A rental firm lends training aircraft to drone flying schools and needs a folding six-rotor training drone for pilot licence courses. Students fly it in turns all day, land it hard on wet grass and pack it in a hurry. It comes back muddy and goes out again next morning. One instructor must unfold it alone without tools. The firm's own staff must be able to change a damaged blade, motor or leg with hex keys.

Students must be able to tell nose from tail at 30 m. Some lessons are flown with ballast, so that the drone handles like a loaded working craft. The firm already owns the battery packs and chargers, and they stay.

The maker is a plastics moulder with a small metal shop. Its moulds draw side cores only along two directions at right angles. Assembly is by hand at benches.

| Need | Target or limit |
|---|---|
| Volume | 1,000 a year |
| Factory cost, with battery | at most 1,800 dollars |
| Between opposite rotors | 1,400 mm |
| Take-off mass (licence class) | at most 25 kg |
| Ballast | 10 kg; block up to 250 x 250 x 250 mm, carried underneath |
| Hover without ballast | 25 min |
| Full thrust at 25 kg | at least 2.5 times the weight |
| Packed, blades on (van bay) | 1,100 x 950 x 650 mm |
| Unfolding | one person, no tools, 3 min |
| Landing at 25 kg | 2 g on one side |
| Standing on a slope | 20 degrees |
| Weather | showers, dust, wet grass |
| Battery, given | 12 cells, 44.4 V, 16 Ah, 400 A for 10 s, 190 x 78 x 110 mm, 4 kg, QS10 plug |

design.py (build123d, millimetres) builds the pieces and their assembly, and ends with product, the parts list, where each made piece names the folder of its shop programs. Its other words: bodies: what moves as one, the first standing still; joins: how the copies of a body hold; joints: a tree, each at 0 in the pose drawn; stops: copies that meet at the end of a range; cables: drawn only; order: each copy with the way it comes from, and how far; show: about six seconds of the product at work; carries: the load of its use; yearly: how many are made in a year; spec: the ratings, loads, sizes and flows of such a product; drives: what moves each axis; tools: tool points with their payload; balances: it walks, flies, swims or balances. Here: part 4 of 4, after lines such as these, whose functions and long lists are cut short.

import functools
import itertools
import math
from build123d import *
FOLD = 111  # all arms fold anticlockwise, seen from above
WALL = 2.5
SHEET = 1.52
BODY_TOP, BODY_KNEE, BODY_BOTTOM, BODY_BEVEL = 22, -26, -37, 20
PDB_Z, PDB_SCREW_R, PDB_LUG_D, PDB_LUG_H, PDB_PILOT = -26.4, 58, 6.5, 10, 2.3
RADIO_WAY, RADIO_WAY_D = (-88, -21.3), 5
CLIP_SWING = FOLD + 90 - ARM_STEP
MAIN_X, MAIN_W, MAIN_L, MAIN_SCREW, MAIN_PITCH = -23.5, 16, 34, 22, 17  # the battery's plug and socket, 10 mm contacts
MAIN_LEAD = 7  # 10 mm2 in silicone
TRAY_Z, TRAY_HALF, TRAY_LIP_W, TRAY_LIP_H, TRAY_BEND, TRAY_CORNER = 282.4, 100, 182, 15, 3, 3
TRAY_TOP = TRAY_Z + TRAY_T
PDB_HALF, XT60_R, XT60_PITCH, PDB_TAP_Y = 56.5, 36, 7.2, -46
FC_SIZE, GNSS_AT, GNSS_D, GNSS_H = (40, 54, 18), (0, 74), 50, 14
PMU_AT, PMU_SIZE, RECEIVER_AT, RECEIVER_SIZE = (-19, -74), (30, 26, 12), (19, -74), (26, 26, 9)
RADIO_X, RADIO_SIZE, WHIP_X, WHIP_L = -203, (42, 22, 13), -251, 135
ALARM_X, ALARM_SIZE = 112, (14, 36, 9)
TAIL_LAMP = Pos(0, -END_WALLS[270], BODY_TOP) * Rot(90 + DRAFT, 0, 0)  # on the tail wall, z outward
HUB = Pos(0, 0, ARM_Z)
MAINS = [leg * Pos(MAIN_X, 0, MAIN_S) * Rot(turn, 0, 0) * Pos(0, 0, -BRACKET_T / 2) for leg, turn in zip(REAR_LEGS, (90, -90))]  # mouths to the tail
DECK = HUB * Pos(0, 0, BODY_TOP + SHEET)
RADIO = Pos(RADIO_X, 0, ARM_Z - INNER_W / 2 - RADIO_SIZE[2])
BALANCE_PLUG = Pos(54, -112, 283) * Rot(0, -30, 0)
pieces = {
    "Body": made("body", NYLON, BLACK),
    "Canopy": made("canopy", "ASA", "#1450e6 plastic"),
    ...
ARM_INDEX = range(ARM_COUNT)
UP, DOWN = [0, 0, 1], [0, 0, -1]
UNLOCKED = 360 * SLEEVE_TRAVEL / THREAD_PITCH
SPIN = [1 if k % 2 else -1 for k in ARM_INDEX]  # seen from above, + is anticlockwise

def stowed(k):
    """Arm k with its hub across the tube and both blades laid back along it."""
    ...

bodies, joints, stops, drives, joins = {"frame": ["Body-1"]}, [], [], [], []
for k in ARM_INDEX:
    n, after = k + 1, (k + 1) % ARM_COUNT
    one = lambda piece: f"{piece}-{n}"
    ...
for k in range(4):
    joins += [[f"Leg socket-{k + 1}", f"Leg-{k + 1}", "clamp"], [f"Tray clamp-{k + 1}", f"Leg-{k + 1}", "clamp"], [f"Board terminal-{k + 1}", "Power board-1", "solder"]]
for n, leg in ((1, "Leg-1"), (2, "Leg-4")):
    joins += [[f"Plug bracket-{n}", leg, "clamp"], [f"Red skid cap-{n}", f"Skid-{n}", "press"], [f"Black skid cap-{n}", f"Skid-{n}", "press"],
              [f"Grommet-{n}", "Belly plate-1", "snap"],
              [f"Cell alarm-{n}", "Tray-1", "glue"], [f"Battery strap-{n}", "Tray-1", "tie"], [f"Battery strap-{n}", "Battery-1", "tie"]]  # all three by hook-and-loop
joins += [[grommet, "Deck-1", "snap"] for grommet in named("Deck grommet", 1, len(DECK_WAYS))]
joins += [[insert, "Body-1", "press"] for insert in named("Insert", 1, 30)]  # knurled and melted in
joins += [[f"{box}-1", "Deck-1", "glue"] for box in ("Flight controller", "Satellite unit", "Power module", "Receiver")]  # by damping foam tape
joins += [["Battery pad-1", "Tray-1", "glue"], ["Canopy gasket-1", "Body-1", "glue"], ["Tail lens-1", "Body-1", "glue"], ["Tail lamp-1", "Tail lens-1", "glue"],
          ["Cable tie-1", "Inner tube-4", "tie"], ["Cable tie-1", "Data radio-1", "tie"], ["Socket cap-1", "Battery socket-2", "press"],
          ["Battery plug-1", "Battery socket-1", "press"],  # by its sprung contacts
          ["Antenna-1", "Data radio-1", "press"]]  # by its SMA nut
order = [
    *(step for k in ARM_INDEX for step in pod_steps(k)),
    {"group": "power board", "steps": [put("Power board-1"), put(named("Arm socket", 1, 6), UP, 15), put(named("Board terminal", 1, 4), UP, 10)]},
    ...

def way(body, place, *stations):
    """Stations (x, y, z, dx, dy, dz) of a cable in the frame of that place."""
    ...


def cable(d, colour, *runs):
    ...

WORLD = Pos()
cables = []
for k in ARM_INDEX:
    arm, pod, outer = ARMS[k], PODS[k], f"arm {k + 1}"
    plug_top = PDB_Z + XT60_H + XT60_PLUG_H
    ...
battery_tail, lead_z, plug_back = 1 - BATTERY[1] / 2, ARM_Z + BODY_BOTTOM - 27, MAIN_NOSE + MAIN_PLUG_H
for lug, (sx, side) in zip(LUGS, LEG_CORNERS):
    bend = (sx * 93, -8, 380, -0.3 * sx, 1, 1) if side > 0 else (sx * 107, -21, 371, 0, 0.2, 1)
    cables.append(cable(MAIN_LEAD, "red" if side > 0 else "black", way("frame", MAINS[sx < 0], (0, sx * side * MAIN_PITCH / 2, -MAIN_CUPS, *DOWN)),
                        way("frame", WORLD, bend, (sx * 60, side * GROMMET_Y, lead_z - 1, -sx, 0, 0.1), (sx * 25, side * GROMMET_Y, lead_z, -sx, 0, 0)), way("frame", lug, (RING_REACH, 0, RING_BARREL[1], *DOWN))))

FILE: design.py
cables += [
    cable(MAIN_LEAD, "red", way("frame", WORLD, (14, battery_tail, 328, -0.5, -1, 0), (2, -120, 348, 0, 0, 1), (45, -124, 368, 1, 0, 0), (83, -112, 364, 1, 0.5, 0)), way("frame", MAINS[0], (0, MAIN_PITCH / 2, plug_back, *DOWN))),
    cable(MAIN_LEAD, "black", way("frame", WORLD, (18, battery_tail, 350, 0.6, -1, 0), (50, -112, 353, 1, 0, 0), (86, -109, 348, 1, 0.3, 0)), way("frame", MAINS[0], (0, -MAIN_PITCH / 2, plug_back, *DOWN))),
    *(cable(1.5, colour, way("frame", WORLD, (x, battery_tail, z, 0.3, -1, 0), (x + 14, -110, z - 16, 0.4, 0, -1)), way("frame", BALANCE_PLUG, (at, 0, 8, 0, 0, -1)))
      for colour, x, z, at in (("red", 22, 342, -12), ("black", 24, 334, 0), ("black", 26, 328, 10))),
    *(cable(1.5, colour, way("frame", WORLD, (ALARM_X + 7, y, TRAY_TOP + 4, 1, 0, 0), (ALARM_X + 14, y, TRAY_Z + 1, 0, 0, -1), (ALARM_X + 7, y, TRAY_Z - 4, -1, 0, 0), (0, y - 6, TRAY_Z - 4, -1, -0.3, 0),
                             (-ALARM_X - 7, y - 14, TRAY_Z - 4, -1, 0, 0), (-ALARM_X - 14, y - 14, TRAY_Z + 1, 0, 0, 1), (-ALARM_X - 7, y - 14, TRAY_TOP + 4, 1, 0, 0))) for colour, y in (("red", 10), ("grey", 13))),
    cable(1.5, "black", way("frame", WORLD, (26, battery_tail, 316, 1, -1, 0), (42, -102, 314, 1, 0, 0), (95, -72, 306, 0.4, 1, -0.2), (108, -36, TRAY_TOP + 5, 0.2, 1, 0), (ALARM_X, -ALARM_SIZE[1] / 2, TRAY_TOP + 4, 0, 1, 0))),
    cable(3, "red", way("frame", HUB, (0, PDB_TAP_Y, PDB_Z, 0, 0, 1), (0, PDB_TAP_Y, 34, 0, 0, 1), (-6, -54, 46, -0.6, -0.8, 0), (-14, -66, BODY_TOP + SHEET + PMU_SIZE[2], 0, 0, -1))),
    cable(3, "black", way("frame", DECK, (-16, PMU_AT[1] + PMU_SIZE[1] / 2, 5, 0, 1, 0), (-8, -FC_SIZE[1] / 2, 5, 0, 1, 0))),
    cable(3, "black", way("frame", DECK, (16, RECEIVER_AT[1] + RECEIVER_SIZE[1] / 2, 5, 0, 1, 0), (8, -FC_SIZE[1] / 2, 5, 0, 1, 0))),
    cable(3, "black", way("frame", DECK, (0, GNSS_AT[1] - GNSS_D / 2, 5, 0, -1, 0), (0, FC_SIZE[1] / 2, 5, 0, -1, 0))),
    cable(3, "black", way("frame", HUB * TAIL_LAMP, (0, -8, -WALL - 5, 0, 0, -1)), way("frame", HUB, (0, -126, 21, 0, 0.3, 1), (1, -114, 28, 0, 1, 0)),
          way("frame", DECK, (1, PMU_AT[1] + PMU_SIZE[1] / 2, 5, 0, 1, 0), (5, PDB_TAP_Y, 10, 0, 1, 0), (2, -FC_SIZE[1] / 2, 12, 0, 1, 0))),
    *(cable(1.5, colour, way("frame", RADIO, (RADIO_SIZE[0] / 2, dy, 6, 1, 0, -0.3)),
            way("frame", HUB * Pos(0, dy), (-140, -12, -40, 1, -0.3, -0.3), (RADIO_WAY[0] - 9, RADIO_WAY[1], -47, 1, 0, 0), (*RADIO_WAY, -38, 0, 0, 1), (*RADIO_WAY, 22, 0, 0, 1),
                (RADIO_WAY[0] + 9, RADIO_WAY[1], 31, 1, 0, 0), (-FC_SIZE[0] / 2, -14, 31, 1, 0, 0))) for colour, dy in (("grey", 0.8), ("black", -0.8)))]

TURNS = 1440
PEAK_THRUST = 120  # of one rotor, for seconds; it lasts at 41 N, a sixth of 25 kg
product = {
    "name": "Folding hexacopter training drone, 1400 mm",
    "yearly": 1000,
    "pieces": pieces,
    "bodies": bodies,
    "joins": joins,
    "joints": joints,
    "stops": stops,
    "drives": drives,
    "tools": [{"on": "Tray-1", "at": [0, 0, TRAY_Z], "payload_kg": 10}],
    "balances": True,  # it flies
    "cables": cables,
    "order": order,
    "show": [
        {"light": True, "seconds": 0.3},
        {"move": {f"rotor {k + 1}": SPIN[k] * TURNS + stowed(k)[f"rotor {k + 1}"] for k in ARM_INDEX}, "seconds": 2.5, "steady": True},
        {"move": {**{name: to for k in ARM_INDEX for name, to in stowed(k).items() if "blade" in name}, **{f"lock {k + 1}": UNLOCKED for k in ARM_INDEX}}, "seconds": 1.3},
        {"move": {f"clip {k + 1}": CLIP_SWING for k in ARM_INDEX}, "seconds": 0.5},
        {"move": {f"fold {k + 1}": FOLD for k in ARM_INDEX}, "seconds": 1.7}],
    "carries": [{"on": ["Tray-1"], "newtons": 100}],
    "spec": {"grams": 14000,
             "volts": 44.4, "watts": 1360, "run_hours": 0.42, "loads": [{"on": "Prop hub-1", "newtons": PEAK_THRUST, "way": UP}]},
}
